**Foldable mini quadcopter with camera**

**Who and why**
- A toy brand sells small camera drones through retail chains to beginners of 14 and over. They want one that goes in a coat pocket and flies in the living room.
- The brand reopens our price every year and charges us for returns.

**Volume and price**
- 200,000 a year.
- Ex-works price with one battery: 12 US dollars, with room for 3 % off each year.

**Size and mass**
- Ready to fly: within 135 × 135 mm over the propellers.
- Folded, propellers on and turned to their stowed position: within 90 × 90 × 40 mm.
- Mass: 50 g at most.

**Flight**
- One 3.7 V lithium cell, about 10 W in hover, 6 minutes a charge.
- Control range 50 m, in the 2.4 GHz band.
- Live picture to a phone from a forward camera. VGA is enough; horizon level within 3°.

**Use and abuse**
- Indoors, 10 to 35 °C. It may stand switched on for ten minutes.
- Hard landing: 5 N upward on any one landing point.
- A thumb presses on top with 20 N.
- Arms stay open in flight and fold by hand, without tools.

**Battery**
- The user swaps it without tools and cannot connect it the wrong way round.
- It charges from the brand's present USB lead: keyed two-pole plug, 1 mm pins at 2 mm pitch.
- It must ship under UN 38.3.

**Service and variants**
- The brand's repair desk changes a motor or an arm without soldering.
- An accent colour changes by order, without new tools.

**Our shop and suppliers**
- Tool room, machining, presswork, plastics, painting, printing, electronics and final assembly. Nearby firms supply motors, cells, radio modules, springs, fasteners, castings, rubber, foam and packaging.

---

**What has to be lifted, and by what**

I budget 41 g, well under the 50 g allowed, because every gram costs flight time. The battery takes about 12 g and the four arms with their motors about 14 g. The mouldings can therefore have walls of only about 1 mm.

Disc area decides the hover power. Four 46 mm propellers sweep 6,650 mm², and lifting 0.40 N through that area needs 2.0 W in ideal air. Ideal power goes inversely with diameter, so 35 mm propellers would need 2.6 W. The size limit would allow about 60 mm at a 75 mm rotor spacing. But, leaving out the low arm hinges, the body's nearest corner is 22.6 mm from a rotor axis, so a 60 mm propeller would blow on 7 mm of the body. At 46 mm the discs all but clear it.

The price rules out brushless motors, which need four three-phase controllers. I take brushed coreless motors, 7 × 16 mm, with the propeller straight on the 0.8 mm shaft and one transistor each. A 1.0 ohm winding running free at 50,000 rpm gives about 0.69 mN m per ampere. I estimate hover at 21,000 rpm and 0.9 A, which is (0.9 − 0.11) × 0.69 = 0.55 mN m against 0.6 rated. A 2.4 ohm winding of the same speed could draw only (3.7 − 1.5) / 2.4 = 0.9 A at that speed, so full throttle would barely hover. With 1.0 ohm I expect 69 g of thrust at 1.4 A a motor, 1.7 times the weight. That is a short overload, used for climbing.

In hover each motor takes 0.9 A at 2.4 V and loses 0.16 W in the other 0.2 ohm of its circuit, so the four take 9.3 W. Video adds 0.7 W and the flight electronics up to 0.9 W: 10.9 W, or 2.9 A. A 300 mAh pouch cell rated at 25 C gives 7.5 A. Full throttle asks 4 × 1.4 + 0.45 = 6.1 A, the connector carries 9 A and the protection trips at 10 A.

**Arms that fold but don't fold in flight**

Arms that fold upward would put the landing load on their latch: 5 N at 20 mm is 100 N mm. With upright pivots, neither thrust nor landing load turns the hinge. The arm's root lies between two cheeks of the body, and these take the moment.

In steady flight only the motor's reaction turns an upright hinge, at most 0.9 N mm at full throttle. With the rotation I have chosen, it pushes every arm toward folded, so a detent has to hold the arms. A tongue in the arm's top carries a ridge that clicks into grooves under the upper cheek. The open groove lies 5° past the stop, so the ridge's flank keeps pressing the arm onto the stop. I estimate 2.5 N mm of seating torque and about 20 N mm to let go, both to be tested. A separate steel spring and ball would do the same with eight more pieces per craft, and the price says no.

The pivots stand at x ±20.3 and y ±27 mm, and the open arms point 31° ahead of or behind crosswise. Each folds 119° toward the waist. The two arms of a side then meet nose to nose: 2 × 20 mm of arm and 2 × 5.7 mm of pod end fill 51.4 of the 54 mm between pivots. Longer arms would have to pass one above the other, which needs two arm designs. The propellers have two blades, which park side by side at 40° to crosswise, above the canopy.

Each arm is two ABS mouldings, because the motor and its leads must be laid in before it closes. The motor stands in the lower cup; the top has a 1 mm lip over the can and snaps over a barb. In the hub the leads need their own groove, on the side to which the arm folds, so that folding unwinds them. That makes the cup left- and right-handed. The top is symmetrical and serves all four arms, which saves a mould.

**A body that is also the hinge**

The body parts at z 19.8 mm, through the arm roots. The lower half, the chassis, has a 3.3 mm boss on each pivot. The boss stands 0.75 mm above the arm and seats in the upper half, the frame. A 1.6 × 5 mm screw pulls frame onto boss and leaves the arm 0.1 mm of play between its cheeks. These four screws and two 1.4 × 5 mm screws in the nose hold the halves together. A snapped-on canopy hides the nose screws and carries the power button on a tongue cut from its roof.

At 200,000 a year every moulding gets a steel injection mould. I use ABS for the body and arms because it is stiff, takes snaps and paint, and is cheap. The propellers are polypropylene, which bends when it hits something. Moulding asks for draft of 0.6° to 1° and, where possible, for undercuts that the two mould halves can reach. The chassis, for instance, has windows in its belly below the two lips that hold the battery down. The accent colour gets its own piece, a tail trim that is sprayed and then glued to the frame.

**Battery, camera and boards**

The battery slides out of the tail in a hard case of 23 × 49.4 × 9.7 mm. A bare pouch on a flying lead would be cheaper, but a beginner can crush it or pull on its wires. A thumb latch on the lid catches a wall of the frame with a square barb, so pulling alone doesn't release it. The case's lower edges are bevelled to pass two keys in the bay's mouth, and an upside-down battery stops there. The connector's key is 4.5 mm long and its pins 3.5 mm, so a charging plug with this key makes no contact when turned round.

The camera looks 20° down. Two jaws on its bezel and two ribs in the nose keep it upright while the glue sets. The clearances allow about 1.6° at the ribs and 0.9° at the jaws.

I buy the camera and the Wi-Fi board as modules. The flight board, 26 × 36.5 mm, is ours. The video board's 0.7 W must leave even on the ground, so six slots in the belly give 87 mm² of inlet, and the air leaves by the waist vents and the arm slots. A wire aerial of about 30 mm, a quarter wave at 2.4 GHz, serves the control radio.

Each motor's two 0.6 mm leads run through pod, arm and hub, make a loose bend in the body and end in a plug pressed in from above. A blocked motor draws about 3.7 / 1.2 = 3.1 A. The controller reads this on a shunt, and the firmware must cut that motor within 0.1 s.

**Putting it together and getting back in**

The camera goes into the chassis first, then the video board and the flight board. The closed arms drop onto their bosses and their plugs go in. Frame, six screws, trim, canopy and propellers follow from above, and the battery slides in last. For repair, a blade through the empty battery bay frees the canopy's rear hook. Six screws then release the frame, and an arm lifts off with its plug.

**Check against the brief**

- Open size: met, 121 × 121 mm of 135 × 135.
- Folded size: met, about 78 × 78 × 34.5 mm of 90 × 90 × 40, with the blades parked.
- Mass: 41 g by budget; to be weighed.
- Hover power: 10.9 W by calculation, 11.4 W with the larger cell below, against about 10 W: open. If tests of power and motor heat confirm it, the propellers must improve.
- Flight time: missed. 300 mAh at 2.9 A is 6.2 minutes to empty, and about 5.6 with a tenth left in the cell. A larger cell would add weight to motors already near their rating in hover. Even so, the cell must grow to at least 350 mAh before release: nine tenths of that at 3.1 A, for the heavier craft, last 6.1 minutes, and the extra 1.2 g takes the motors to about 0.57 of their 0.6 mN m. Its room in the case, below the latch, has to be worked out, and a full charge timed in hover, since the 3.1 A is an estimate. The model still has the 300 mAh cell, with no room worked out for the larger one.
- Range, flight at 10 °C, and ten minutes switched on at 35 °C: to be tested.
- Picture: VGA met by the 0.3 megapixel module. Horizon within about 2.5° by nominal clearances, which leaves little for moulding tolerance: a jig must level the camera while the glue sets. That and the live link to a phone: to be tested.
- Landing, 5 N on a foot: I estimate 20 MPa beside the hinge, about half of what ABS stands; to be tested. The cheeks are still to be worked out.
- Thumb, 20 N: not worked out for the slotted roof, nor for the switch 0.1 mm under the button's stem, which may need a stop; to be tested.
- Arms held open: the estimated 2.5 N mm exceeds the 0.9 N mm of flight, but only just the 2.4 N mm of a stalled motor; to be tested, also after creep in the bent tongue, which must be thickened if it weakens too far. Folding without tools: met, with about 1 N at the pod.
- Battery swap and keying in the craft: met, by thumb latch and keys. Charging plug: pins and pitch as asked; its key has to be checked on the brand's lead. UN 38.3: to be shown by the cell supplier's report.
- Repair without soldering: met; a motor is changed together with its arm, since the arm's snap is meant to close once.
- Accent colour: met, by paint on one piece.
- Volume: every moulding is to get a production mould; to be proved in a pilot run.
- Price: not costed; this must be done, with the 3 % off each year, before moulds are ordered. Brushed direct drive, the moulded detent, the shared arm top and bought video modules serve it.

Some weak spots stay open. A fall from a table onto a hard floor can exceed the landing load and break an arm; the brand charges us for returns, so drop tests must show whether the arms have to be stronger. The hinge play lets a rotor rock about 0.3 mm, to be tried in flight. With warm motors and a low cell, thrust may drop to about 55 g, which leaves little for climbing; the voltage at which it must land has to be worked out.

design.py (build123d, millimetres) builds the pieces and their assembly, and ends with product, the parts list, where each made piece names the folder of its shop programs. Its other words: bodies: what moves as one, the first standing still; joins: how the copies of a body hold; joints: a tree, each at 0 in the pose drawn; after: joints that move first; holds_by: the pair that keeps a setting, or hand, or load; stops: copies that meet at the end of a range; followers: pushed along until they touch; cables: drawn only; order: each copy with the way it comes from, and how far; show: about six seconds of the product at work; comes_out: pulls right out; limbs: a latch, tab or flap that bends as part of its piece; yearly: how many are made in a year; spec: the ratings, loads, sizes and flows of such a product; drives: what moves each axis; tools: tool points with their payload; balances: it walks, flies, swims or balances. Part 1 of 2:

FILE: design.py
"""Palm-sized folding quadcopter with a nose camera. The nose points to -y, so the craft's own left is +x."""

import math

from build123d import *


# ---- Moulding
WALL = 1
DRAFT = math.tan(math.radians(1))
RIB_DRAFT = math.tan(math.radians(0.6))
GAP = 0.1  # between neighbouring mouldings
LEAD_IN = 0.3
BARB, SNAP_PLAY = 0.4, 0.1  # depth of a snap's catch, and its play when home
BOW = "bow"  # marks the middle of an arc in an outline

# ---- Axes
PIVOT_X, PIVOT_Y = 20.3, 27
ARM = 20  # pivot to rotor
OPEN = 31  # the open arm's angle from crosswise
FOLD = 119
# side (+1 left), end (+1 rear), the blades' angle to x
CORNERS = {"front left": (1, -1, 61), "front right": (-1, -1, -59), "rear left": (1, 1, -33), "rear right": (-1, 1, 40)}

# ---- Body: heights, and the left halves of its outlines from nose to tail (x, y, corner radius)
BELLY = 7.5
CHINE = 12.2
BAND = 17.8
SEAM = 19.8
WAIST = 21.2
LEDGE = 24  # carries the trim
SEAT = 25  # carries the canopy
NOSE = [(0, -39.1, BOW), (10.8, -38.5), (15.3, -32.6), (15.9, -27), (15.9, -6.5)]
TAIL = [(15.9, 14.5), (13.9, 38.5, 6), (0, 39.2, BOW)]
HULL = [*NOSE, (15, 0), (15, 3.5), *TAIL]
SHOULDER = [*NOSE, (12.3, 0), (12.3, 3.5), *TAIL]
TUB = [(11.4, -34.4), (15.5, -28.3), (15.5, -6.5), (14.6, 0), (14.6, 3.5), (15.5, 14.5), (12.9, 35.8)]
KEEL = [(9, -28), (12.3, -23.5), (12.3, -6.5), (12.3, 0), (12.3, 3.5), (12.3, 14.5), (12.3, 35.7)]
DECK = [(10.2, 16.2), (11.8, 19, 3), (10.1, 33.9, 2.2), (0, 34.4, BOW)]
PLINTH = [*NOSE, (12.3, 0), *DECK]
DECK_CROWN = (8, 26.9, 500, 70)  # y and z of the top, radius along, radius across
HATCH = (-26, 21.5)  # the frame is open under the canopy
WAIST_VENT = [(12.4, 0.4), (13.9, 0.4), (14.1, 7.2), (13.6, 7.2), (12.4, 3.6)]  # lets the warm air out, and a lamp's light
LAMP_WAY = (11, 13), (0.4, 5.2)  # from the lamp to that vent

# ---- Canopy
CANOPY = [*NOSE, (12.3, 0), (8.6, 28.4), (6.8, 30.2), (0, 30.5, BOW)]
CANOPY_CROWN = (-3, 29.6, 380, 45)
BEVEL_TOP = 30
BEVEL_FOOT = [(0, -39.3, BOW), (10.9, -38.7), (15.6, -32.7), (16.1, -27), (16.1, -6.2), (13.2, -0.9), (9.4, 28.9), (7.3, 31.2), (0, 31.5, BOW)]
BEVEL_HEAD = [(0, -36.4, BOW), (8.6, -35.6), (11.4, -29.5), (12.2, -26), (12.9, -9), (10.4, -5.6), (5.1, 26), (4.2, 26.9), (0, 27.2, BOW)]
BUTTON_Y, BUTTON_D, BUTTON_FACE_D = 9.1, 7.6, 6
TONGUE_W, TONGUE_ROOT = 4.4, 15.8
SLOT = 0.5
STEM_D, STEM_PLAY = 1.8, 0.1
PEG_D, PEG_L, PEG_PLAY = 1.2, 1.2, 0.25
CANOPY_PEGS = [(s * x, y) for x, y in ((5.5, -29), (4.5, 24)) for s in (1, -1)]
HOOK_W = 4
HOOKS = [(-37.4, -1), (28.6, 1)]  # y of the catch's face, the way the barb points

# ---- Trim
TRIM_TIP = 4.5
TRIM_BEVEL = 0.7
TRIM_FALL = [(31, 26.5), (40, 24.9)]  # y and z: it falls toward the tail, so that the battery's tab stands proud
TRIM_PEGS = [(s * x, y) for x, y in ((12.9, 15.5), (12.2, 29)) for s in (1, -1)]

# ---- Pivot lugs (the rear left one)
LUG = [(12.8, 16.2), (24.4, 22.8), (25.5, 26.6), (24.3, 30.3), (21.2, 32.2), (12.8, 31.1)]
LUG_BOTTOM, LUG_FLOOR, LUG_ROOF, LUG_TOP = 17, 18, 22, 23.5
LUG_BEVEL = 0.8
LUG_CREASE, LUG_CREASE_H = [(13.8, 19), (24, PIVOT_Y), (13.8, 30.3)], 0.45
LUG_POST_X, LUG_WINDOW_Y = 16.4, 22
BOSS_D, BOSS_SPIGOT = 3.3, 0.7
COLLAR_AF, COLLAR_H, COLLAR_RECESS, COLLAR_TURN, COLLAR_TAPER = 4.3, 0.6, 0.35, 20, 15
PIVOT_SCREW = (1.6, 5, 3.0, 1.33)  # thread, length, head across, head high
SMALL_SCREW = (1.4, 5, 2.7, 1.16)
PILOT = 0.8  # of the thread
NOSE_SCREWS = [(s * 11.8, -31.4) for s in (1, -1)]
NOSE_SCREW_Z = 23.8
SCREW_BOSS_D = 2.9

# ---- Arm, along x from its pivot
ARM_W, ARM_BLEND = 6, 0.35
HUB_PLAY = 0.05  # to each cheek
ARM_BOTTOM, ARM_TOP = LUG_FLOOR + HUB_PLAY, LUG_ROOF - HUB_PLAY
ARM_RISE, RISE_FROM, RISE_TO = 1.1, 8.4, 14.6
POD_SEAM = SEAM + ARM_RISE
HUB_R, HUB_BORE = 3.8, BOSS_D + 0.1
HUB_DECK, HUB_DIP = 20.3, 0.25  # the hub's face under the spring; it dips toward the heel
HUB_WALL_R = HUB_R - WALL  # the arm's two sides run on round the hub at full height
STOP_FROM = 2.8  # where the open stop begins to bear
SPRING_W, SPRING_ROOT = 3.4, 5.9
SPRING_T, NOSE_T = 1.45, 1.15  # the spring thins from its root to its nose
EYE_R, EYE_BORE, NOSE_W, NOSE_R = 2.7, HUB_BORE + 0.1, 2.4, 3.7
RIDGE_H, RIDGE_FLAT, RIDGE_FROM, RIDGE_FLANK = 0.65, 0.3, 2.6, 48  # detent
PRELOAD = 0.15  # the ridge is drawn so far into its groove's floor
GROOVE_H = RIDGE_H - HUB_PLAY - PRELOAD
GROOVE_LEAD = 5  # degrees that the open groove lies beyond the stop, so that its flank presses the arm onto the stop
HAUNCH = 1.3  # lifts the arm's straight seam beside the lug
SPINE_W, SPINE_END, SPINE_TOP = ARM_W - 2 * WALL - 2 * GAP, 14.7, ARM_TOP - WALL - GAP  # stiffens the cup's beam and locates the top
NIB_X, NIB_D, NIB_GRIP = 9.6, 1, 0.04  # two nibs on the spine grip the top near its root
LEAD_FLOOR, LEAD_GROOVE_W = ARM_BOTTOM + WALL, 0.7  # in the hub the leads lie one above the other
LEAD_R, LEAD_BEND = HUB_BORE / 2 + WALL + LEAD_GROOVE_W / 2, 2.5  # their groove round the bore, and its bend off the arm's middle
LOBE_R = LEAD_R + LEAD_GROOVE_W / 2 + WALL  # the hub is wider beside that groove
LEAD_BEND_X = math.sqrt((LEAD_R + LEAD_BEND) ** 2 - LEAD_BEND**2)
LEAD_SWERVE = math.degrees(math.atan2(LEAD_BEND, LEAD_BEND_X))
LEAD_EXIT, LEAD_MOUTH = -100, -115  # degrees from x at which the groove's outer and inner wall end
POD_R, POD_TOP, POD_BOTTOM, POD_BEVEL = 4.6, 27.7, 6.5, 0.6
CUP_BORE = 7.32
POD_EYE_D = 5.3
FLANGE_R, RIM_R, FLANGE_FROM = 5, 4.8, 43
BULGE = [(-3, 2.9), (-5.2, 1.3), (-5.2, -1.3), (-3, -2.9)]
CHANNEL_W, CHANNEL_R = 1.3, 4.3
MOTOR_BORE, MOTOR_FLOAT = 7.1, 0.15
CRUSH, CRUSH_L = 0.05, 1.5  # only four sharp ribs reach into the can, and they flatten
LOOP_R, LOOP_HALF, LOOP_POST, LOOP_BOTTOM, GUSSET_TOP = POD_R + 0.05, 37, 12, 17.8, 24.5
POST_ROOT = POD_SEAM + WALL  # the wall is notched behind the loop's two posts, so that they bend over a greater length
CUP_CATCH, BARB_HALF = LOOP_BOTTOM + WALL + SNAP_PLAY / 2, 9
WINDOW_W, WINDOW_TOP, WINDOW_R, WINDOW_ANGLES = 1.9, 14.8, 3.3, (0, 110, -110)
LEDGE_ANGLES, LEDGE_R = (55, -55, 145, -145), 2.7
FOOT_R, FOOT_H, CONE_R = 1.05, 2.8, 3.2

# ---- Motor: coreless 7 x 16
MOTOR_D, MOTOR_L, SHAFT_D, SHAFT_OUT, MOTOR_NOSE_D = 7, 16, 0.8, 6.5, 2.5
MOTOR_TOP = POD_TOP - WALL
LEAD_D = 0.6  # AWG 28 with a thin wall

# ---- Propeller, from the underside of its stem
PROP_Z, PROP_H = 28.6, 5.9
SPINNER_D, SPINNER_FROM, PROP_STEM_D, DIMPLE = 3.5, 2.4, 2.7, (0.8, 0.5)
PROP_BORE, PROP_SEAT = 0.7, MOTOR_TOP + SHAFT_OUT - PROP_Z
PROP_R = 23
PLANFORM = [(1.2, 2.4), (5, 4.1), (8, 5.3), (11.5, 6.1), (14, 6.2), (17, 5.7), (20, 4.5), (22, 2.8)]  # radius, width
STATIONS = [(1.1, 3.2, 38, 4.2), (6.9, 5.6, 30, 3.7), (12.7, 6.8, 23, 3.3), (18.5, 5.8, 16, 3), (24.3, 3.6, 12, 2.8)]  # radius, chord, pitch angle, height
BLADE_T, BLADE_EDGE, CAMBER = 0.8, 0.45, 0.04

# ---- Nose and camera
LENS_AT, LENS_DIP = (0, -33.5, 11.8), 20
CAMERA = Plane(LENS_AT, x_dir=(1, 0, 0), z_dir=(0, -math.cos(math.radians(LENS_DIP)), -math.sin(math.radians(LENS_DIP))))
CHIN_R, BEZEL_D, BEZEL_CONE_D = 5.7, 7.4, 6.2
CHIN_DEPTH, CHIN_WALL, BEZEL_FLANGE_D = 9, 1.1, 9.2
BEZEL_TOP, BEZEL_GUIDE_Y, BEZEL_GUIDE_TOP = 4.2, -30.5, 16.5  # the flange's flat sides stand between two ribs of the chassis
JAW_W, JAW_L = 4, 1.5  # two jaws on the bezel hold the camera's square body upright
LENS_SEAT_D = 8.4  # at the chin's face, flared for the mould's slide
LENS_D, LENS_SET_BACK, GLASS_D = 5, 0.5, 3.6
CAMERA_W, CAMERA_L = 6, 3
POST_X, POST_Y, POST_BOTTOM = (10.7, 12.3), -35.8, 11.9
GRILLE_X, GRILLE_PITCH, GRILLE_COUNT, GRILLE_R = 6.6, 1.1, 4, 0.4
VENT_PITCH, VENT_COUNT, VENT_Y, VENT_L, VENT_W = 2.5, 6, -21.4, 10, 1.5  # under the video board

# ---- Boards
BOARD_W, BOARD_Y, BOARD_T, BOARD_Z, BOARD_R = 26, (-21, 15.5), 0.8, 20.5, 1.5
BOARD_TOP = BOARD_Z + BOARD_T
BOARD_SCREWS, BOARD_HOLE_D = [(s * 10.6, -13.1) for s in (1, -1)], 1.6
NOTCH_X, NOTCH_Y, NOTCH_W = 12.1, 8, 1.2
HOLD_DOWN_Y = 9.4
PIN_HOLE_D, LEG_OUT = 0.5, 0.6
PITCH = 1.2  # Molex Pico-EZmate 78171 sockets and 78172 plugs, which are pressed in from above
SOCKET_MOUTH, SOCKET_BACK, SOCKET_H, SOCKET_FLOOR, SOCKET_WALL, PLUG_H = 2.52, 1.98, 1.4, 0.3, 0.6, 1.55
SOCKET_X, SOCKET_INSET = 9.9, 2.9
PLUG_GRIP = 0.04  # the plug is so much wider than its socket
SIDE_LAMP = (11.6, 3.5)  # behind each vent of the waist
LAMP_AT, LAMP_TIP = (1.7, -13.5), BELLY - 1.2  # a 3 mm LED on long legs looks out through the belly
LAMP_D, LAMP_L, LAMP_FLANGE_D, LAMP_PITCH, LAMP_LEG, LAMP_HOLE_D = 3, 5.2, 3.8, 2.54, 0.5, 0.8
LAMP_PADS = [(LAMP_AT[0], LAMP_AT[1] + s * LAMP_PITCH / 2) for s in (1, -1)]
BAROMETER_AT, BAROMETER = (8.2, -1.5), (2, 2.5, 1)
FOAM, FOAM_R = (4, 4, 2.5), 1  # open-cell, stuck under the frame; its bare side is squeezed by a third on the sensor's port
SWITCH_W, SWITCH_H, SWITCH_BODY_H, SWITCH_BUTTON_D, SWITCH_SPAN, SWITCH_LEGS, SWITCH_TRAVEL = 6, 4.3, 3.5, 3.5, 9, 4.5, 0.25  # tactile switch 6 x 6 x 4.3
AERIAL_AT, WIRE_D = (-9.9, 3.1), 0.5
VIDEO_W, VIDEO_Y, VIDEO_Z = 20, (-34.5, -21.5), BAND + WALL
VIDEO_POST_X, VIDEO_FINGER_Y = 8.3, -30
VIDEO_PADS_Y, STRIP_SOCKET = VIDEO_Y[0] + 0.8, (8, 3, 1)

# ---- Battery but for its tab
PACK_W, PACK_Y, PACK_Z = 23, (-11, 38.4), (8.8, 18.5)
PACK_WALL = 1.1
PACK_FLOOR, PACK_LID = PACK_Z[0] + PACK_WALL, PACK_Z[1] - WALL
PACK_BEVEL, KEY_Y = 1.6, 32  # only the tray's bevelled edges pass the two keys in the bay's mouth
PULL_W, PULL_T, PULL_Z = 12, 1.2, BELLY - 0.7  # a lip under the tail for the finger that draws the battery
BAY_PLAY = 0.2
BAY_X, BAY_TOP = PACK_W / 2 + BAY_PLAY, PACK_Z[1] + BAY_PLAY
BAY_RIBS, RAIL_X = (-4, NOTCH_Y, 19), 8
TAB_W, TAB_Y, TAB_TOP = 10.2, 36.2, 25.8
BULKHEAD_Y = TAB_Y - BAY_PLAY - WALL
MOUTH_FROM = 29
LIP_X, LIP_Y, LIP_RAMP = 10.6, (-6.5, -1.5), (2.5, 0.9)  # two ramped lips hold the battery's nose down before it meets the plug
LATCH_W, LATCH_T, LATCH_ROOT, LATCH_BARB, LATCH_DIP = 6.6, 1.15, 26.5, 0.7, 1.6
PACK_HOOK_Y, PACK_HOOK_W, PACK_CATCH, PACK_WINDOW_H = (-7, 33.5), 3, 12.5, 1.5
PACK_LEG = PACK_W / 2 - PACK_WALL - GAP  # the outer face of the lid's hooks
CELL, CELL_Y, GUARD = (20, 30, 6.5), -1.3, (18, 3, 2.8)  # pouch cell 652030 and its protection board
PAD = (16, 26, 0.5)
POWER_X, POWER_W, POWER_H, POWER_PITCH, POWER_PIN_D, POWER_PIN_L = -2.2, 6.4, 3.4, 2, 1, 3.5  # two-pole connector, 1 mm pins
POWER_Z = PACK_LID - POWER_H / 2
POWER_PLUG_L, POWER_SOCKET_L, POWER_NECK_W, POWER_NECK_L = 4, 4.5, 4.8, PACK_WALL + GAP
POWER_KEY = (1.2, 4.5, 0.7)  # it is longer than the pins, so a plug that is turned round makes no contact
POWER_BEVEL = 1  # the socket's neck fits the tray one way up
POWER_PLUG_Y = PACK_Y[0] - 0.5  # the tab meets the bulkhead before the socket meets the plug
POWER_LEAD_D, POWER_LEG_Y = 1, -2.2
POWER_PADS, POWER_HOLE_D = [(POWER_X + s * POWER_PITCH / 2, POWER_PLUG_Y + POWER_LEG_Y) for s in (1, -1)], 1.2

LOW = (Align.CENTER, Align.CENTER, Align.MIN)
HIGH = (Align.CENTER, Align.CENTER, Align.MAX)


# ---- Sketches and plain bodies that several pieces share


def level(z):
    return Plane.XY.offset(z)


def whole(half):
    """A symmetric outline from its left half."""
    return [*half, *[(-x, *rest) for x, *rest in reversed(half) if x]]


def placed(corners, side, end):
    """A rear left outline, mirrored to another corner of the craft."""
    return [(side * x, end * y) for x, y in corners][:: side * end]


def outline(corners, at=Plane.XY, inset=0):
    """A sketch through anticlockwise corners, moved inward by inset. A third value rounds a corner or bows an edge."""
    points = []
    for before, here, after in zip(corners[-1:] + corners, corners, corners[1:] + corners[:1]):
        a, b = (Vector(p[1] - q[1], q[0] - p[0]).normalized() for p, q in ((before, here), (here, after)))
        points.append(Vector(*here[:2]) + (a + b) * (inset / (1 + a.dot(b))))
    kinds = [corner[2] if len(corner) > 2 else 0 for corner in corners]
    with BuildSketch(at) as sketch:
        with BuildLine():
            for k, point in enumerate(points):
                if kinds[k - 1] == BOW:
                    ThreePointArc(points[k - 2], points[k - 1], point)
                elif kinds[k] != BOW:
                    Line(points[k - 1], point)
        make_face()
        for point, radius in zip(points, kinds):
            if radius and radius != BOW:
                fillet(sketch.vertices().sort_by_distance(point)[0], radius - inset)
    return sketch.sketch


def rectangle(xs, ys):
    (x0, x1), (y0, y1) = sorted(xs), sorted(ys)
    return [(x0, y0), (x1, y0), (x1, y1), (x0, y1)]


def about(middle, width):
    return middle - width / 2, middle + width / 2


def prism(corners, root, tip, inset=0, slope=0):
    """An outline extruded from height root to height tip, narrowing by the slope of its draft."""
    with BuildPart() as body:
        extrude(outline(corners, level(root), inset), tip - root, dir=(0, 0, 1))
        if slope:
            draft(body.faces().sort_by(Axis.Z)[1:-1], level(root), math.copysign(1, tip - root) * math.degrees(math.atan(slope)))
    return body.part


def block(xs, ys, zs):
    return prism(rectangle(xs, ys), *zs)


def rib(xs, ys, root, tip):
    """A drafted rib with these sizes at its tip."""
    return prism(rectangle(xs, ys), tip, root, slope=-RIB_DRAFT)


def pin(at, d, root, tip, slope=RIB_DRAFT, lead=0):
    """A drafted boss, peg or core pin, d across at its tip, which has a lead-in."""
    way = math.copysign(1, tip - root)
    end = [(d / 2, tip - way * lead), (d / 2 - lead, tip)] if lead else [(d / 2, tip)]
    return turned([(0, root), (d / 2 + slope * abs(tip - root), root), *end, (0, tip)], at)


def turned(profile, at=(0, 0), start=0, arc=360):
    """A profile (radius, z) turned about an upright axis."""
    with BuildPart() as body:
        with BuildSketch(Plane((*at, 0), x_dir=Vector(1, 0).rotate(Axis.Z, start), z_dir=Vector(0, -1).rotate(Axis.Z, start))):
            with BuildLine():
                Polyline(*profile, close=True)
            make_face()
        revolve(axis=Axis((*at, 0), (0, 0, 1)), revolution_arc=arc)
    return body.part


def across(profile, at, width):
    """A profile on the plane at, extruded to both sides."""
    with BuildPart() as body:
        with BuildSketch(at):
            with BuildLine():
                Polyline(*profile, close=True)
            make_face()
        extrude(amount=width / 2, both=True)
    return body.part


def along(profile, ys):
    """A profile (x, z) that runs fore and aft between two values of y."""
    return across(profile, Plane.XZ.offset(-sum(ys) / 2), abs(ys[1] - ys[0]))


def crown(sizes, below=0):
    """All that lies under a roof which is curved both ways."""
    y, top, along, cross = sizes
    half, reach = 20, 48
    with BuildPart() as roof:
        for step in (-reach, 0, reach):
            ridge = top - below - step**2 / (2 * along)
            eaves = ridge - half**2 / (2 * cross)
            with BuildSketch(Plane.XZ.offset(-y - step)):
                with BuildLine():
                    ThreePointArc((-half, eaves), (0, ridge), (half, eaves))
                    Polyline((half, eaves), (half, BAND), (-half, BAND), (-half, eaves))
                make_face()
        loft()
    return roof.part


def pilot_hole(screw, at, head_z, mouth_z):
    """The cored hole of a thread-forming screw, with its lead-in."""
    r, floor = PILOT * screw[0] / 2, head_z - screw[1] - 0.6
    taper = RIB_DRAFT * (mouth_z - floor) / 2
    return turned([(0, floor), (r - taper, floor), (r + taper, mouth_z - 0.2), (r + 0.2, mouth_z), (0, mouth_z)], at)


PIVOTS = [(side * PIVOT_X, end * PIVOT_Y) for side, end, _ in CORNERS.values()]
PIVOT_SCREW_Z = LUG_TOP + COLLAR_H - COLLAR_RECESS


def heading(side, end, angle=OPEN):
    """The direction of an arm, in degrees from +x."""
    return end * angle if side > 0 else 180 - end * angle


def lug_slot():
    """The room in which an arm swings. Its far wall is the open stop, and it opens into the body for the leads."""
    way = Vector(1, 0).rotate(Axis.Z, OPEN)
    flank = Vector(PIVOT_X, PIVOT_Y) + way.rotate(Axis.Z, 90) * (ARM_W / 2 + 0.02)
    near, far = flank + way * STOP_FROM, flank + way * 10
    inside = LUG[0][0] - 1
    return [(LUG_POST_X, LUG[0][1]), (far.X, LUG[0][1]), (far.X, far.Y), (near.X, near.Y), (PIVOT_X - 0.5, PIVOT_Y + HUB_R + 2 * GAP), (inside, LUG[-1][1] - WALL - 0.15), (inside, LUG_WINDOW_Y), (LUG_POST_X, LUG_WINDOW_Y)]


# ---- Canopy


def canopy_body(wall=0):
    """The canopy's outside, or with wall the room inside it."""
    with BuildPart() as body:
        add(prism(whole(CANOPY), SEAT, BEVEL_TOP, wall + DRAFT * (SEAT - SEAM), DRAFT))
        loft([outline(whole(BEVEL_FOOT), level(SEAT), 1.3 * wall), outline(whole(BEVEL_HEAD), level(BEVEL_TOP), 1.3 * wall)], ruled=True, mode=Mode.INTERSECT)
        add(crown(CANOPY_CROWN, wall), mode=Mode.INTERSECT)
    return body.part


def button_slot():
    """The keyhole slot that frees the button and its tongue."""
    with BuildPart() as slot:
        with BuildSketch(level(SEAT + 2)):
            with Locations((0, BUTTON_Y)):
                Circle(BUTTON_D / 2 + SLOT)
                Rectangle(TONGUE_W + 2 * SLOT, TONGUE_ROOT - BUTTON_Y, align=(Align.CENTER, Align.MIN))
                Circle(BUTTON_D / 2, mode=Mode.SUBTRACT)
                Rectangle(TONGUE_W, TONGUE_ROOT, align=(Align.CENTER, Align.MIN), mode=Mode.SUBTRACT)
        extrude(amount=BEVEL_TOP - SEAT)
        fillet(slot.edges().filter_by(Axis.Z).group_by(Axis.Y)[-1], 0.2)
    return slot.part


def canopy_hook(face, way):
    """A leg that reaches down through the frame, with a barb under the frame's catch."""
    catch, tip = SEAM - SNAP_PLAY, SEAM - WALL
    profile = [(-0.05, SEAT), (-0.05, catch), (BARB, catch), (BARB, catch - 0.2), (-0.3, tip), (-WALL - 0.05, tip), (-WALL - 0.15, SEAT)]
    return across([(face + way * out, z) for out, z in profile], Plane.YZ, HOOK_W)


def make_canopy():
    with BuildPart() as canopy:
        for at in CANOPY_PEGS:
            add(pin(at, PEG_D + 0.6, BEVEL_TOP, SEAT))
        for face, way in HOOKS:
            add(rib(about(0, HOOK_W), (face - way * (WALL + 0.15), face + way * 2), BEVEL_TOP, SEAT))
        add(canopy_body(WALL / 2), mode=Mode.INTERSECT)
        add(canopy_body() - canopy_body(WALL))
        for at in CANOPY_PEGS:
            add(pin(at, PEG_D, SEAT, SEAT - PEG_L, 0, 0.3))
        for face, way in HOOKS:
            add(canopy_hook(face, way))
        # Power button: a raised face on the tongue, and a stem down to the switch
        add(pin((0, BUTTON_Y), BUTTON_FACE_D, SEAT, BEVEL_TOP, 0) & crown(CANOPY_CROWN, -0.12) - crown(CANOPY_CROWN, WALL / 2))
        add(pin((0, BUTTON_Y), STEM_D, CANOPY_CROWN[1] - WALL, BOARD_TOP + SWITCH_H + STEM_PLAY))
        add(button_slot(), mode=Mode.SUBTRACT)
    return canopy.part


# ---- Tail trim


def make_trim():
    rim = whole(SHOULDER)
    inset = DRAFT * (LEDGE - SEAM)
    with BuildPart() as trim:
        loft([outline(rim, level(LEDGE), inset), outline(rim, level(LEDGE + WALL), inset + DRAFT * WALL), outline(rim, level(LEDGE + 3), inset + 3 * TRIM_BEVEL)], ruled=True)
        add(crown(DECK_CROWN), mode=Mode.INTERSECT)
        add(across([*TRIM_FALL, (TRIM_FALL[1][0], BEVEL_TOP), (TRIM_FALL[0][0], BEVEL_TOP)], Plane.YZ, 2 * PIVOT_X), mode=Mode.SUBTRACT)
        split(bisect_by=Plane.XZ.offset(-TRIM_TIP), keep=Keep.BOTTOM)
        add(prism(whole(PLINTH), LEDGE, BEVEL_TOP, -GAP / 2, -DRAFT), mode=Mode.SUBTRACT)
        add(block(about(0, TAB_W + 2 * BAY_PLAY), (TAB_Y - BAY_PLAY, PACK_Y[1] + 2), (LEDGE, BEVEL_TOP)), mode=Mode.SUBTRACT)
        for at in TRIM_PEGS:
            add(pin(at, PEG_D, LEDGE, LEDGE - PEG_L, 0, 0.3))
    return trim.part


# ---- Frame: the upper half of the body


def frame_body(wall=0):
    """The frame's outside without its lugs, or with wall the room inside it."""
    rows = ((HULL, SEAM), (HULL, WAIST - wall / 2), (SHOULDER, LEDGE - wall))
    with BuildPart() as body:
        loft([outline(whole(half), level(z), wall + DRAFT * (z - SEAM)) for half, z in rows], ruled=True)
        add(prism(whole(PLINTH), LEDGE - wall, SEAT - wall, wall + DRAFT * (LEDGE - wall - SEAM), DRAFT))
    return body.part


def upper_lug(side, end):
    rows = ((SEAM, 0), (LUG_TOP - LUG_BEVEL, 0.05), (LUG_TOP, LUG_BEVEL))
    with BuildPart() as lug:
        loft([outline(placed(LUG, side, end), level(z), inset) for z, inset in rows], ruled=True)
        # A crease runs from the collar up to the body
        loft([outline(placed(LUG_CREASE, side, end), level(LUG_TOP)), Vertex(side * LUG_CREASE[0][0], end * PIVOT_Y, LUG_TOP + LUG_CREASE_H)], ruled=True)
    return lug.part


def lamp_ways():
    return [block([s * x for x in LAMP_WAY[0]], LAMP_WAY[1], (SEAM, LEDGE - WALL)) for s in (1, -1)]


def detent_ridge(base, high, start, end):
    """A ridge that runs along x from start to end."""
    foot = RIDGE_FLAT / 2 + high / math.tan(math.radians(RIDGE_FLANK))
    return across([(-foot, base), (foot, base), (RIDGE_FLAT / 2, base + high), (-RIDGE_FLAT / 2, base + high)], Plane.YZ.offset((start + end) / 2), abs(end - start))


def make_frame():
    roof = SEAT - WALL
    recess, seat = TAB_W / 2 + BAY_PLAY, BOSS_D / 2 + 0.03
    with BuildPart() as frame:
        add(frame_body())
        for side, end, _ in CORNERS.values():
            add(upper_lug(side, end))
        add(frame_body(WALL), mode=Mode.SUBTRACT)
        # The dark deck round the canopy's tail
        deck = prism(whole(PLINTH), SEAT, BEVEL_TOP, DRAFT * (SEAT - SEAM), DRAFT) & crown(DECK_CROWN) & block((-20, 20), (DECK[0][1] + 1, PACK_Y[1]), (SEAT, BEVEL_TOP))
        add(deck - prism(whole(CANOPY), SEAT, BEVEL_TOP, 0, -DRAFT))
        add(prism(whole(CANOPY), roof - WALL, SEAT, WALL + 0.3) & block((-20, 20), HATCH, (roof, SEAT)), mode=Mode.SUBTRACT)
        # The waist's two vents
        add([prism(placed(WAIST_VENT, s, 1), SEAM, SEAT) for s in (1, -1)] + lamp_ways(), mode=Mode.SUBTRACT)
        # A shelf over the barometer carries its foam
        add(block((BAROMETER_AT[0] - FOAM[0] / 2 - 0.4, BOARD_W / 2 - WALL), about(BAROMETER_AT[1], FOAM[1] + 0.8), (roof, SEAT)))
        # Pivots: slot, collar, screw hole, spigot seat and two detent grooves
        for side, end, _ in CORNERS.values():
            add(prism(placed(lug_slot(), side, end), SEAM, LUG_ROOF), mode=Mode.SUBTRACT)
            for angle in (OPEN + GROOVE_LEAD, OPEN - FOLD):
                with Locations(Location((side * PIVOT_X, end * PIVOT_Y), heading(side, end, angle))):
                    add(detent_ridge(LUG_ROOF, GROOVE_H, -NOSE_R - GAP, -BOSS_D / 2 + 0.2), mode=Mode.SUBTRACT)
        with BuildSketch(level(LUG_TOP)):
            with Locations(*[Location(at, heading(side, end, COLLAR_TURN)) for at, (side, end, _) in zip(PIVOTS, CORNERS.values())]):
                RegularPolygon(COLLAR_AF / 2, 6, major_radius=False)
        extrude(amount=COLLAR_H, taper=COLLAR_TAPER)
        with Locations(level(LUG_TOP + COLLAR_H)), Locations(*PIVOTS):
            CounterBoreHole(PIVOT_SCREW[0] / 2 + 0.1, PIVOT_SCREW[2] / 2 + 0.05, COLLAR_RECESS, LUG_TOP - SEAM)
        for at in PIVOTS:
            add(turned([(0, LUG_ROOF), (seat + LEAD_IN, LUG_ROOF), (seat, LUG_ROOF + LEAD_IN), (seat, LUG_ROOF + BOSS_SPIGOT), (0, LUG_ROOF + BOSS_SPIGOT)], at), mode=Mode.SUBTRACT)
        # Nose screws, sunk under the canopy
        for at in NOSE_SCREWS:
            add(pin(at, SMALL_SCREW[2] + 2 * WALL, SEAT - WALL / 2, NOSE_SCREW_Z - WALL, 0) & frame_body(WALL / 2))
        with Locations(level(SEAT)), Locations(*NOSE_SCREWS):
            CounterBoreHole(SMALL_SCREW[0] / 2 + 0.1, SMALL_SCREW[2] / 2 + 0.1, SEAT - NOSE_SCREW_Z, SEAT - LUG_ROOF)
        # Catches for the canopy's hooks, and holes for the pegs
        for face, way in HOOKS:
            add(rib(about(0, HOOK_W + 1), (face + way * 0.05, face + way * (WALL + 0.05)), roof + 0.2, SEAM))
            add(block(about(0, HOOK_W + 0.4), (face, face - way * (WALL + BARB + 0.4)), (roof, SEAT)), mode=Mode.SUBTRACT)
        for pegs, top in ((CANOPY_PEGS, SEAT), (TRIM_PEGS, LEDGE)):
            with Locations(level(top)), Locations(*pegs):
                Hole((PEG_D + PEG_PLAY) / 2, WALL)
        # Fingers on the two boards; the bulkhead that the battery's latch catches, and two unbroken rails over the battery
        for s in (1, -1):
            add(rib(about(s * VIDEO_POST_X, WALL), about(VIDEO_FINGER_Y, 2), roof + 0.2, VIDEO_Z + BOARD_T))
            add(rib((s * NOTCH_X, s * HULL[-3][0]), about(HOLD_DOWN_Y, WALL), LEDGE, BOARD_TOP) & frame_body(WALL / 2))
            add(rib((s * recess, s * (recess + WALL)), (HATCH[1] + GAP, PACK_Y[1]), roof + 0.2, SEAM) & frame_body(WALL / 2))
            add(block((s * recess, s * (recess + WALL)), (HATCH[1] + GAP, BULKHEAD_Y), (BAY_TOP, SEAM)))
        add(rib(about(0, 2 * HULL[-3][0]), (BULKHEAD_Y, BULKHEAD_Y + WALL), LEDGE, SEAM) & frame_body(WALL / 2))
        bulkhead = [(BULKHEAD_Y, SEAM), (BULKHEAD_Y, BAY_TOP), (BULKHEAD_Y + WALL - LEAD_IN, BAY_TOP), (BULKHEAD_Y + WALL, BAY_TOP + LEAD_IN), (BULKHEAD_Y + WALL, SEAM)]
        add(across(bulkhead, Plane.YZ, PACK_W))
        add(prism(rectangle(about(0, 2 * recess), (BULKHEAD_Y + WALL, PACK_Y[1] + 3)), SEAM, SEAT, 0, -RIB_DRAFT), mode=Mode.SUBTRACT)
    return frame.part


# ---- Chassis: the lower half of the body


def tub(wall=0, top=BAND):
    """The belly under the band, or with wall the room inside it."""
    rows = ((TUB, top, wall + DRAFT * (BAND - top)), (TUB, CHINE + 0.55 * wall, wall + DRAFT * (BAND - CHINE)), (KEEL, BELLY + wall, 0.55 * wall))
    with BuildPart() as body:
        loft([outline(whole(half), level(z), inset) for half, z, inset in rows], ruled=True)
        with Locations(CAMERA.offset(-CHIN_WALL if wall else 0)):
            Box(2 * (CHIN_R + wall), 4 * CHIN_R, CHIN_DEPTH, align=LOW, mode=Mode.SUBTRACT)  # the lens looks out here
    return body.part


def chin(wall=0):
    """The round housing of the lens, or with wall the room inside it."""
    r, high = CHIN_R - wall, 9 if wall else 6.8
    with BuildPart() as body:
        with BuildSketch(CAMERA.offset(-CHIN_WALL if wall else 0)):
            with BuildLine():
                ThreePointArc((-r, 0), (0, -r), (r, 0))
                Polyline((r, 0), (r + DRAFT * high, high), (-r - DRAFT * high, high), (-r, 0))
            make_face()
        extrude(amount=-CHIN_DEPTH)
        split(bisect_by=level(SEAM if wall else BAND + WALL / 2), keep=Keep.BOTTOM)
    return body.part


def lens_seat():
    """It widens by more than the lens's dip, so that a level slide draws out of it."""
    with BuildPart() as seat:
        with Locations(CAMERA):
            Cone(BEZEL_D / 2, LENS_SEAT_D / 2, CHIN_WALL, align=HIGH)
    return seat.part


def chassis_room():
    with BuildPart() as room:
        add(tub(WALL, BAND + WALL))
        add(prism(whole(HULL), SEAM, BAND + WALL, WALL, DRAFT))
        add(chin(WALL))
    return room.part


def bay_mouth():
    return prism(rectangle(about(0, 2 * BAY_X), (MOUTH_FROM, PACK_Y[1] + 3)), BELLY + WALL, SEAM, 0, -RIB_DRAFT)


def lip_windows():
    """Open from the belly up to the two lips, so that these need no slide."""
    return [rib((s * (LIP_X - 1.4), s * (BAY_X + 0.1)), (LIP_Y[0] - 0.2, LIP_Y[1] + 0.2), BELLY - WALL, BAY_TOP + LIP_RAMP[1]) for s in (1, -1)]


def pack_bevel(side, out=0):
    """What the bevel takes off one lower edge of the battery, or with out all that lies so far beyond the bevel."""
    x, z, leg = PACK_W / 2 + 2, PACK_Z[0] - 2, PACK_BEVEL + 4 - out * math.sqrt(2)
    return along([(side * x, z), (side * (x - leg), z), (side * x, z + leg)], (PACK_Y[0] - 1, PACK_Y[1] + 1))


def lower_lug(side, end):
    rows = ((SEAM, 0), (LUG_BOTTOM + 0.4, 0.04), (LUG_BOTTOM, 0.4))
    with BuildPart() as lug:
        loft([outline(placed(LUG, side, end), level(z), inset) for z, inset in rows], ruled=True)
    return lug.part


def make_chassis():
    floor, outside = BELLY + WALL, HULL[-3][0]
    lip = [(LIP_Y[0], BAY_TOP), (LIP_Y[1] - LIP_RAMP[0], BAY_TOP), (LIP_Y[1], BAY_TOP + LIP_RAMP[1]), (LIP_Y[1], BOARD_Z), (LIP_Y[0], BOARD_Z)]
    with BuildPart() as chassis:
        # What stands inside: battery guides, board seats, screw bosses and the bezel's guides
        for s in (1, -1):
            for y in BAY_RIBS:
                add(rib((s * (BAY_X + 0.1), s * outside), about(y, WALL), BELLY, PACK_Z[1]))
            add(rib((s * (BAY_X + 0.1), s * (BAY_X + 0.2 + WALL)), LIP_Y, BELLY, BOARD_Z))
            add(rib((s * (BEZEL_FLANGE_D / 2 + 0.09), s * (CHIN_R - GAP)), (TUB[0][1], BEZEL_GUIDE_Y), BELLY, BEZEL_GUIDE_TOP))
            add(rib(about(s * VIDEO_POST_X, WALL), (VIDEO_Y[1] - 1.2, VIDEO_Y[1] + GAP + WALL), BELLY, VIDEO_Z))
        for spots, top in ((BOARD_SCREWS, BOARD_Z), (NOSE_SCREWS, VIDEO_Z)):
            for at in spots:
                add(pin(at, SCREW_BOSS_D + 0.1, BELLY, top))
        add(tub(WALL / 2, BOARD_TOP), mode=Mode.INTERSECT)
        # The shell with its band, chin and lugs
        shell = tub() + prism(whole(HULL), SEAM, BAND, 0, DRAFT) + chin() + [lower_lug(side, end) for side, end, _ in CORNERS.values()]
        add(shell - chassis_room() - bay_mouth())
        add(lip_windows(), mode=Mode.SUBTRACT)
        for side, end, _ in CORNERS.values():
            add(prism(placed(lug_slot(), side, end), LUG_FLOOR, SEAM), mode=Mode.SUBTRACT)
        for at in PIVOTS:
            add(pin(at, BOSS_D - 0.08, LUG_FLOOR, LUG_ROOF + BOSS_SPIGOT, lead=LEAD_IN))
            add(pilot_hole(PIVOT_SCREW, at, PIVOT_SCREW_Z, LUG_ROOF + BOSS_SPIGOT), mode=Mode.SUBTRACT)
        for at in BOARD_SCREWS:
            add(pilot_hole(SMALL_SCREW, at, BOARD_TOP, BOARD_Z), mode=Mode.SUBTRACT)
        for at in NOSE_SCREWS:
            add(pin(at, SCREW_BOSS_D - 0.1, VIDEO_Z, NOSE_SCREW_Z - WALL))
            add(pilot_hole(SMALL_SCREW, at, NOSE_SCREW_Z, NOSE_SCREW_Z - WALL), mode=Mode.SUBTRACT)
        for s in (1, -1):
            add(block((s * (BAY_X + 0.1), s * (BOARD_W / 2 + 0.6)), about(NOTCH_Y, WALL), (PACK_Z[1], BOARD_Z)))
            add(block((s * (NOTCH_X + 0.4), s * (BOARD_W / 2 + 0.6)), about(NOTCH_Y, WALL), (BOARD_Z, BOARD_TOP)))
            add(block(about(s * VIDEO_POST_X, WALL), (VIDEO_Y[1] + GAP, VIDEO_Y[1] + GAP + WALL), (VIDEO_Z, VIDEO_Z + BOARD_T)))
            add(block(about(s * VIDEO_POST_X, WALL), (VIDEO_Y[0] - GAP - WALL, VIDEO_Y[0] - GAP), (VIDEO_Z, VIDEO_Z + BOARD_T)))
            add(block(about(s * RAIL_X, 1), (PACK_Y[0], KEEL[-1][1] - 1), (floor, PACK_Z[0] - 0.05)))
            add(across(lip, Plane.YZ.offset(s * (LIP_X + BAY_X + 0.2) / 2), BAY_X + 0.2 - LIP_X))
            add(pack_bevel(s, BAY_PLAY) & block(about(0, 2 * (BAY_X + LEAD_IN)), (KEY_Y, KEEL[-1][1] - GAP), (floor, CHINE)))
        # The nose: two posts, the ribs beside the lens, and the lens's seat
        for s in (1, -1):
            add(rib([s * x for x in POST_X], (POST_Y, TUB[0][1] + WALL / 2), BAND + 0.2, POST_BOTTOM))
            for k in range(GRILLE_COUNT):
                add(pin((s * (GRILLE_X + k * GRILLE_PITCH), TUB[0][1]), 2 * GRILLE_R - 0.1, BAND + 0.2, CHINE))
        add(lens_seat(), mode=Mode.SUBTRACT)
        with BuildSketch(level(BELLY)):
            with Locations((0, VENT_Y)), GridLocations(VENT_PITCH, 0, VENT_COUNT, 1):
                SlotOverall(VENT_L, VENT_W, rotation=90)
        extrude(amount=WALL, mode=Mode.SUBTRACT)
        with Locations((*LAMP_AT, floor)):
            CounterSinkHole(LAMP_D / 2 + 0.15, LAMP_D / 2 + 0.15 + LEAD_IN, WALL, 90)
    return chassis.part


# ---- Arms


def arm_line(z, start, end):
    """A line along the arm that lies at z at the root and rises toward the pod."""
    return [(x, z) for x in sorted({start, RISE_FROM})] + [(RISE_TO, z + ARM_RISE), (end, z + ARM_RISE)]


def beam(low, high, width, start, end=ARM):
    return across(arm_line(low, start, end) + arm_line(high, start, end)[::-1], Plane.XZ, width)


def haunches():
    """Toward the hub the cup's two sides rise into the top, where the arm's moment is greatest."""
    profile = [(SPRING_ROOT, SEAM), (RISE_FROM, SEAM), (SPRING_ROOT, SEAM + HAUNCH)]
    return across(profile, Plane.XZ, ARM_W) - across(profile, Plane.XZ, SPINE_W)


def spring_line():
    """The underside of the detent spring, from its nose to its root."""
    return [(-NOSE_R, ARM_TOP - NOSE_T), (SPRING_ROOT, ARM_TOP - SPRING_T)]


def root_ramp(below, width):
    """Beyond the spring's root the top's roof thins to a wall, and the cup's spine rises by as much."""
    line = [(SPRING_ROOT, ARM_TOP - SPRING_T), (SPRING_ROOT + 0.5, ARM_TOP - SPRING_T), (RISE_FROM, ARM_TOP - WALL)]
    return across([(SPRING_ROOT, SEAM), *[(x, z - below) for x, z in line], (RISE_FROM, SEAM)], Plane.XZ, width)


def round_pod(corners):
    return [(ARM + x, y) for x, y in corners]


def lead_channel(root, tip):
    return prism(rectangle((ARM - CHANNEL_R, ARM), about(0, CHANNEL_W)), root, tip, -0.1, RIB_DRAFT)


def arm_top_room():
    r = MOTOR_BORE / 2
    with BuildPart() as room:
        add(turned([(0, POD_SEAM), (r + 0.15, POD_SEAM), (r + 0.05, POD_SEAM + 0.3), (r, MOTOR_TOP), (0, MOTOR_TOP)], (ARM, 0)))
        add(lead_channel(POD_SEAM, MOTOR_TOP))
        for start in (-LOOP_HALF, LOOP_HALF - LOOP_POST):
            add(turned(rectangle((r, LOOP_R), (POD_SEAM, POST_ROOT)), (ARM, 0), start - 2, LOOP_POST + 4))
        add(root_ramp(0, ARM_W - 2 * WALL))
        add(beam(SEAM, ARM_TOP - WALL, ARM_W - 2 * WALL, RISE_FROM, SPINE_END + GAP))
        add(beam(SEAM, ARM_TOP - WALL, CHANNEL_W, RISE_FROM))
    return room.part


def crush_rib():
    """A sharp rib on the motor's bore, along z, with a lead-in from below."""
    with BuildPart() as crush:
        for z, edge in ((MOTOR_TOP - CRUSH_L - 1, MOTOR_BORE / 2 + 0.1), (MOTOR_TOP - CRUSH_L, MOTOR_D / 2 - CRUSH), (MOTOR_TOP + GAP, MOTOR_D / 2 - CRUSH)):
            with BuildSketch(level(z)):
                Polygon((edge, 0), (edge + 0.5, -0.5), (edge + 0.5, 0.5), align=None)
        loft(ruled=True)
    return crush.part


def make_arm_top():
    pod = (ARM, 0)
    with BuildPart() as arm:
        add(beam(SEAM, ARM_TOP, ARM_W, SPRING_ROOT))
        fillet([edge for edge in arm.edges() if abs(edge.center().Y) > SPINE_W / 2 and min(edge.start_point().Z, edge.end_point().Z) > ARM_TOP - GAP], ARM_BLEND)
        add(turned([(0, POD_SEAM), (POD_R, POD_SEAM), (POD_R - 0.1, POD_TOP), (0, POD_TOP)], pod))
        add(prism(round_pod(BULGE), POD_SEAM, POD_TOP, -0.1, DRAFT))
        add(turned(rectangle((POD_R - 0.3, FLANGE_R), (POD_SEAM, POD_SEAM + WALL)), pod, FLANGE_FROM, 360 - 2 * FLANGE_FROM))
        # The snap loop: two gussets and a bar that hooks under the cup's barb
        gusset = [(POD_R - 0.3, POST_ROOT), (LOOP_R, POST_ROOT), (LOOP_R + 0.03, LOOP_BOTTOM), (LOOP_R + WALL + 0.05, LOOP_BOTTOM), (LOOP_R + WALL - 0.05, POST_ROOT), (POD_R - 0.3, GUSSET_TOP)]
        for start in (-LOOP_HALF, LOOP_HALF - LOOP_POST):
            add(turned(gusset, pod, start, LOOP_POST))
        add(turned(rectangle((LOOP_R + 0.03, LOOP_R + WALL + 0.03), (LOOP_BOTTOM, LOOP_BOTTOM + WALL)), pod, -LOOP_HALF + LOOP_POST, 2 * (LOOP_HALF - LOOP_POST)))
        add([arm_top_room(), haunches()], mode=Mode.SUBTRACT)
        add(pin(pod, POD_EYE_D, MOTOR_TOP, POD_TOP, 0), mode=Mode.SUBTRACT)
        with Locations(pod), PolarLocations(0, 4, 45):
            add(crush_rib())
        # The detent spring: a tongue between the cup's two sides, with an eye round the pivot's boss and a ridge on its nose
        with BuildSketch(level(ARM_TOP)) as tongue:
            Circle(EYE_R)
            Rectangle(SPRING_ROOT, SPRING_W, align=(Align.MIN, Align.CENTER))
            Rectangle(NOSE_R, NOSE_W, align=(Align.MAX, Align.CENTER))
            fillet(tongue.vertices().group_by(Axis.X)[0], 0.4)
            Circle(EYE_BORE / 2, mode=Mode.SUBTRACT)
        extrude(amount=-SPRING_T)
        add(across([*spring_line(), (-NOSE_R, ARM_TOP - SPRING_T)], Plane.XZ, ARM_W), mode=Mode.SUBTRACT)
        add(detent_ridge(ARM_TOP, RIDGE_H, -NOSE_R + 0.1, -RIDGE_FROM))
    return arm.part


def lead_groove():
    """The leads' own way round the bore, behind a lip and below the spring. It lies on the side to which the arm folds, so folding unwinds them."""
    heights, lip = (LEAD_FLOOR, ARM_TOP), LEAD_R - LEAD_GROOVE_W / 2
    corner = Vector(lip, 0).rotate(Axis.Z, LEAD_MOUTH)
    mouth = [Vector(lip, 0).rotate(Axis.Z, LEAD_EXIT), corner, corner + Vector(0, -LOBE_R).rotate(Axis.Z, LEAD_MOUTH), Vector(2 * LOBE_R, 0).rotate(Axis.Z, LEAD_EXIT)]
    with BuildPart() as groove:
        add(prism([(LEAD_BEND_X, LEAD_GROOVE_W / 2), (LEAD_BEND_X, -LEAD_GROOVE_W / 2), (RISE_FROM, -CHANNEL_W / 2), (RISE_FROM, CHANNEL_W / 2)], *heights))
        add(turned(rectangle(about(LEAD_BEND, LEAD_GROOVE_W), heights), (LEAD_BEND_X, -LEAD_BEND), 90, 90 - LEAD_SWERVE))
        add(turned(rectangle(about(LEAD_R, LEAD_GROOVE_W), heights), start=LEAD_EXIT, arc=-LEAD_SWERVE - LEAD_EXIT))
        add(prism([(p.X, p.Y) for p in mouth], *heights))
        # The mouth is rounded where the leads bend about it
        fillet(groove.edges().filter_by(Axis.Z).sort_by_distance(Vector(lip + LEAD_GROOVE_W, 0, SEAM).rotate(Axis.Z, LEAD_EXIT))[0], LEAD_D)
    return groove.part


def arm_cup_room():
    floor, r = POD_BOTTOM + WALL, CUP_BORE / 2
    with BuildPart() as room:
        add(turned([(0, FOOT_H + 1.4), (0.8, FOOT_H + 1.4), (CONE_R - 0.6, floor), (r - 0.12, floor), (r, POD_SEAM - 2 * LEAD_IN), (r + LEAD_IN, POD_SEAM), (0, POD_SEAM)], (ARM, 0)))
        add(lead_channel(POD_SEAM, floor))
        add(beam(LEAD_FLOOR, ARM_TOP, CHANNEL_W, RISE_FROM))
        add(lead_groove())
    return room.part

def make_arm_cup():
    pod = (ARM, 0)
    with BuildPart() as cup:
        add(beam(ARM_BOTTOM, SEAM, ARM_W, SPRING_ROOT))
        add(turned([(0, FOOT_H), (FOOT_R, FOOT_H), (CONE_R, POD_BOTTOM), (POD_R - 0.13 - POD_BEVEL, POD_BOTTOM), (POD_R - 0.13, POD_BOTTOM + POD_BEVEL), (POD_R, POD_SEAM), (0, POD_SEAM)], pod))
        add(pin(pod, 2 * FOOT_R - 0.08, FOOT_H, 0))
        fillet(cup.edges().group_by(Axis.Z)[0], 0.8)
        add(prism(round_pod(BULGE), POD_SEAM, POD_BOTTOM + POD_BEVEL, -0.1, RIB_DRAFT))
        foot = RIB_DRAFT * (POD_SEAM - POD_BOTTOM - POD_BEVEL) - 0.1
        add(prism(round_pod(BULGE), POD_BOTTOM + POD_BEVEL, POD_BOTTOM, foot, 1))
        add(turned(rectangle((POD_R - 0.3, RIM_R), (POD_SEAM - WALL, POD_SEAM)), pod, FLANGE_FROM, 360 - 2 * FLANGE_FROM))
        barb = [(POD_R - 0.3, CUP_CATCH), (LOOP_R + BARB, CUP_CATCH), (LOOP_R + BARB, CUP_CATCH + 0.4), (POD_R - 0.3, POD_SEAM)]
        add(turned(barb, pod, -BARB_HALF, 2 * BARB_HALF))
        # The hub: a deck under the spring, and two walls that carry the arm's moment into the cheeks
        with BuildSketch(level(ARM_BOTTOM)) as hub:
            with BuildLine():
                lobe = CenterArc((0, 0), LOBE_R, LEAD_EXIT, -LEAD_EXIT)
                Polyline(lobe @ 1, (0, 0), lobe @ 0)
            make_face()
            fillet(hub.vertices().sort_by(Axis.Y)[0], LEAD_IN)
            Circle(HUB_R)
            Rectangle(SPRING_ROOT, ARM_W, align=(Align.MIN, Align.CENTER))
        extrude(amount=HUB_DECK - ARM_BOTTOM)
        add(across([(0, HUB_DECK), (-HUB_R, HUB_DECK), (-HUB_R, HUB_DECK - HUB_DIP)], Plane.XZ, 2 * LOBE_R), mode=Mode.SUBTRACT)
        with BuildSketch(level(SEAM)):
            add(hub.sketch_local)
            Circle(HUB_WALL_R, mode=Mode.SUBTRACT)
            Rectangle(ARM, SPINE_W, align=(Align.MIN, Align.CENTER), mode=Mode.SUBTRACT)
            with Locations((0, NOSE_W / 2 + LEAD_IN)):
                Rectangle(ARM, NOSE_W + WALL + LEAD_IN, align=(Align.MAX, Align.MAX), mode=Mode.SUBTRACT)
        extrude(amount=ARM_TOP - SEAM)
        with Locations(Plane.YX.offset(-ARM_BOTTOM)):
            CounterSinkHole(HUB_BORE / 2, HUB_BORE / 2 + LEAD_IN, ARM_TOP - ARM_BOTTOM, 90)
        # The spine rises into the top, on both sides of the leads
        add([root_ramp(GAP, SPINE_W), beam(SEAM, SPINE_TOP, SPINE_W, RISE_FROM, SPINE_END), haunches()])
        for s in (1, -1):
            add(pin((NIB_X, s * (ARM_W / 2 - WALL + NIB_GRIP - NIB_D / 2)), NIB_D, SEAM, SPINE_TOP, 0, LEAD_IN))
        add(arm_cup_room(), mode=Mode.SUBTRACT)
        for angle in WINDOW_ANGLES:
            with Locations(Location(pod, angle)):
                add(prism(rectangle((WINDOW_R, POD_R + 2), about(0, WINDOW_W)), WINDOW_TOP, POD_BOTTOM, 0, -RIB_DRAFT), mode=Mode.SUBTRACT)
        for angle in LEDGE_ANGLES:
            with Locations(Location(pod, angle)):
                add(rib((LEDGE_R, POD_R - 0.6), about(0, WALL), POD_BOTTOM + WALL / 2, MOTOR_TOP - MOTOR_L - MOTOR_FLOAT))
    return cup.part


def make_arm_cup_mirrored():
    with BuildPart() as cup:
        add(mirror(make_arm_cup(), Plane.XZ, mode=Mode.PRIVATE))
    return cup.part


# ---- Propellers


def blade_line(station, lift=0, edge=0):
    """Trailing edge, middle and leading edge of a blade's cambered section."""
    _, chord, angle, height = station
    rise, stretch = chord / 2 * math.tan(math.radians(angle)), 1 / math.cos(math.radians(angle))
    return (-chord / 2, height - rise + edge * stretch), (0, height + CAMBER * chord + lift * stretch), (chord / 2, height + rise + edge * stretch)


def blade():
    with BuildPart() as body:
        for station in STATIONS:
            upper, lower = (blade_line(station, s * BLADE_T / 2, s * BLADE_EDGE / 2) for s in (1, -1))
            with BuildSketch(Plane.YZ.offset(station[0])):
                with BuildLine():
                    ThreePointArc(*upper)
                    Line(upper[-1], lower[-1])
                    ThreePointArc(*lower[::-1])
                    Line(lower[0], upper[0])
                make_face()
        loft()
        with BuildSketch():
            with BuildLine():
                edge = Spline(*[(r, -w / 2) for r, w in PLANFORM], (PROP_R, 0), *[(r, w / 2) for r, w in reversed(PLANFORM)])
                Line(edge @ 1, edge @ 0)
            make_face()
        extrude(amount=PROP_H + 2, mode=Mode.INTERSECT)
    return body.part


def make_propeller_ccw():
    with BuildPart() as propeller:
        add(turned([(0, 0), (PROP_STEM_D / 2, 0), (PROP_STEM_D / 2 + 0.04, SPINNER_FROM), (SPINNER_D / 2, SPINNER_FROM + 0.4), (SPINNER_D / 2, PROP_H - 0.3), (SPINNER_D / 2 - 0.3, PROP_H), (0, PROP_H)]))
        with PolarLocations(0, 2):
            add(blade())
        with Locations(Plane.YX):
            CounterSinkHole(PROP_BORE / 2, SHAFT_D / 2 + 0.25, PROP_SEAT, 90)
        with Locations((0, 0, PROP_H)):
            Hole(DIMPLE[0] / 2, DIMPLE[1])
    return propeller.part


def make_propeller_cw():
    with BuildPart() as propeller:
        add(mirror(make_propeller_ccw(), Plane.XZ, mode=Mode.PRIVATE))
    return propeller.part


# ---- Lens bezel and camera: z is the line of sight, 0 the chin's face


def make_bezel():
    r, bore, back = BEZEL_D / 2 - 0.03, LENS_D / 2 + 0.03, -CHIN_WALL - WALL
    with BuildPart() as bezel:
        add(turned([(bore, back), (BEZEL_FLANGE_D / 2, back), (BEZEL_FLANGE_D / 2, -CHIN_WALL), (r, -CHIN_WALL), (r, -0.2), (r - 0.2, 0), (BEZEL_CONE_D / 2, 0), (BEZEL_CONE_D / 2 - 0.2, -LENS_SET_BACK / 2), (bore, -LENS_SET_BACK)]))
        with BuildSketch(level(back)):
            Rectangle(BEZEL_FLANGE_D, BEZEL_TOP, align=(Align.CENTER, Align.MIN))
            Circle(r, mode=Mode.SUBTRACT)
        extrude(amount=WALL)
        jaw = [(0, back), (0, back - JAW_L + LEAD_IN), (LEAD_IN, back - JAW_L), (WALL, back - JAW_L), (WALL, back)]
        for s in (1, -1):
            add(along([(s * (CAMERA_W / 2 + 0.03 + x), z) for x, z in jaw], about(0, JAW_W)))
    return bezel.part


def make_camera():
    with BuildPart() as camera:
        with Locations((0, 0, -CHIN_WALL - WALL)):
            Box(CAMERA_W, CAMERA_W, CAMERA_L, align=HIGH)
            Cylinder(LENS_D / 2, CHIN_WALL + WALL - LENS_SET_BACK, align=LOW)
        with Locations((0, 0, -LENS_SET_BACK)):
            Hole(GLASS_D / 2, 0.6)
    return camera.part


def make_camera_lens():
    with BuildPart() as lens:
        with BuildSketch(Plane.XZ):
            with BuildLine():
                rim = Polyline((0, -LENS_SET_BACK + 0.15), (0, -LENS_SET_BACK - 0.6), (GLASS_D / 2, -LENS_SET_BACK - 0.6), (GLASS_D / 2, -LENS_SET_BACK - 0.15))
                TangentArc(rim @ 0, rim @ 1, tangent=(1, 0))
            make_face()
        revolve(axis=Axis.Z)
    return lens.part


def make_video_board():
    middle = sum(VIDEO_Y) / 2
    with BuildPart() as board:
        add(block(about(0, VIDEO_W), VIDEO_Y, (0, BOARD_T)))
        add(block(about(0, 13), about(middle - 0.8, 7), (BOARD_T, BOARD_T + 1.4)))  # screening can
        add(block(about(0, STRIP_SOCKET[0]), (VIDEO_Y[1] - STRIP_SOCKET[1] - 0.5, VIDEO_Y[1] - 0.5), (BOARD_T, BOARD_T + STRIP_SOCKET[2])))  # socket of the camera's strip
    return board.part


# ---- Battery


def pack_outline():
    return [(x, y, 1.5) for x, y in rectangle(about(0, PACK_W), PACK_Y)]


def tray_room():
    return prism(pack_outline(), PACK_LID, PACK_FLOOR, PACK_WALL, RIB_DRAFT) - [pack_bevel(s, -PACK_WALL) for s in (1, -1)]


def power_neck(play=0):
    """The section of the socket's neck, about the middle of its pins."""
    x, z = POWER_NECK_W / 2 + play, POWER_H / 2
    return [(-x, z), (-x, POWER_BEVEL - z), (POWER_BEVEL - x, -z), (x - POWER_BEVEL, -z), (x, POWER_BEVEL - z), (x, z)]


def tray_notches():
    """For the socket's neck in front, and for the latch to dip into behind."""
    socket = along([(POWER_X + x, POWER_Z + z) for x, z in power_neck(GAP / 2)], (PACK_Y[0] - 1, PACK_Y[0] + 2))
    return [socket, block(about(0, LATCH_W + 2 * SLOT), (PACK_Y[1] - 2, PACK_Y[1] + 1), (PACK_LID - LATCH_DIP, PACK_LID))]


def make_battery_tray():
    back, seat = PACK_Y[0] + POWER_SOCKET_L + 0.05, POWER_Z - POWER_H / 2
    with BuildPart() as tray:
        add(prism(pack_outline(), PACK_LID, PACK_Z[0], 0, RIB_DRAFT))
        chamfer(tray.faces().sort_by(Axis.Z)[0].edges(), 0.4)
        add([pack_bevel(s) for s in (1, -1)], mode=Mode.SUBTRACT)
        add(rib(about(0, PULL_W), (PACK_Y[1] - 0.15 - PULL_T, PACK_Y[1] - 0.15), PACK_FLOOR, PULL_Z))
        add(tray_room(), mode=Mode.SUBTRACT)
        add(tray_notches(), mode=Mode.SUBTRACT)
        for y in PACK_HOOK_Y:
            add(block(about(0, PACK_W), about(y, PACK_HOOK_W + 0.2), (PACK_CATCH - PACK_WINDOW_H, PACK_CATCH)), mode=Mode.SUBTRACT)
        # Two ribs carry the socket and take the plug's push
        for s in (1, -1):
            xs = (POWER_X + s * (POWER_W / 2 - WALL), POWER_X + s * POWER_W / 2)
            add(rib(xs, (PACK_Y[0] + PACK_WALL / 2, back + WALL), PACK_FLOOR, seat))
            add(block(xs, (back, back + WALL), (seat, seat + 2.5)))
    return tray.part


def latch_slits():
    return [rib((s * LATCH_W / 2, s * (LATCH_W / 2 + SLOT)), (LATCH_ROOT, PACK_Y[1] + GAP), PACK_LID, TAB_TOP) for s in (1, -1)]
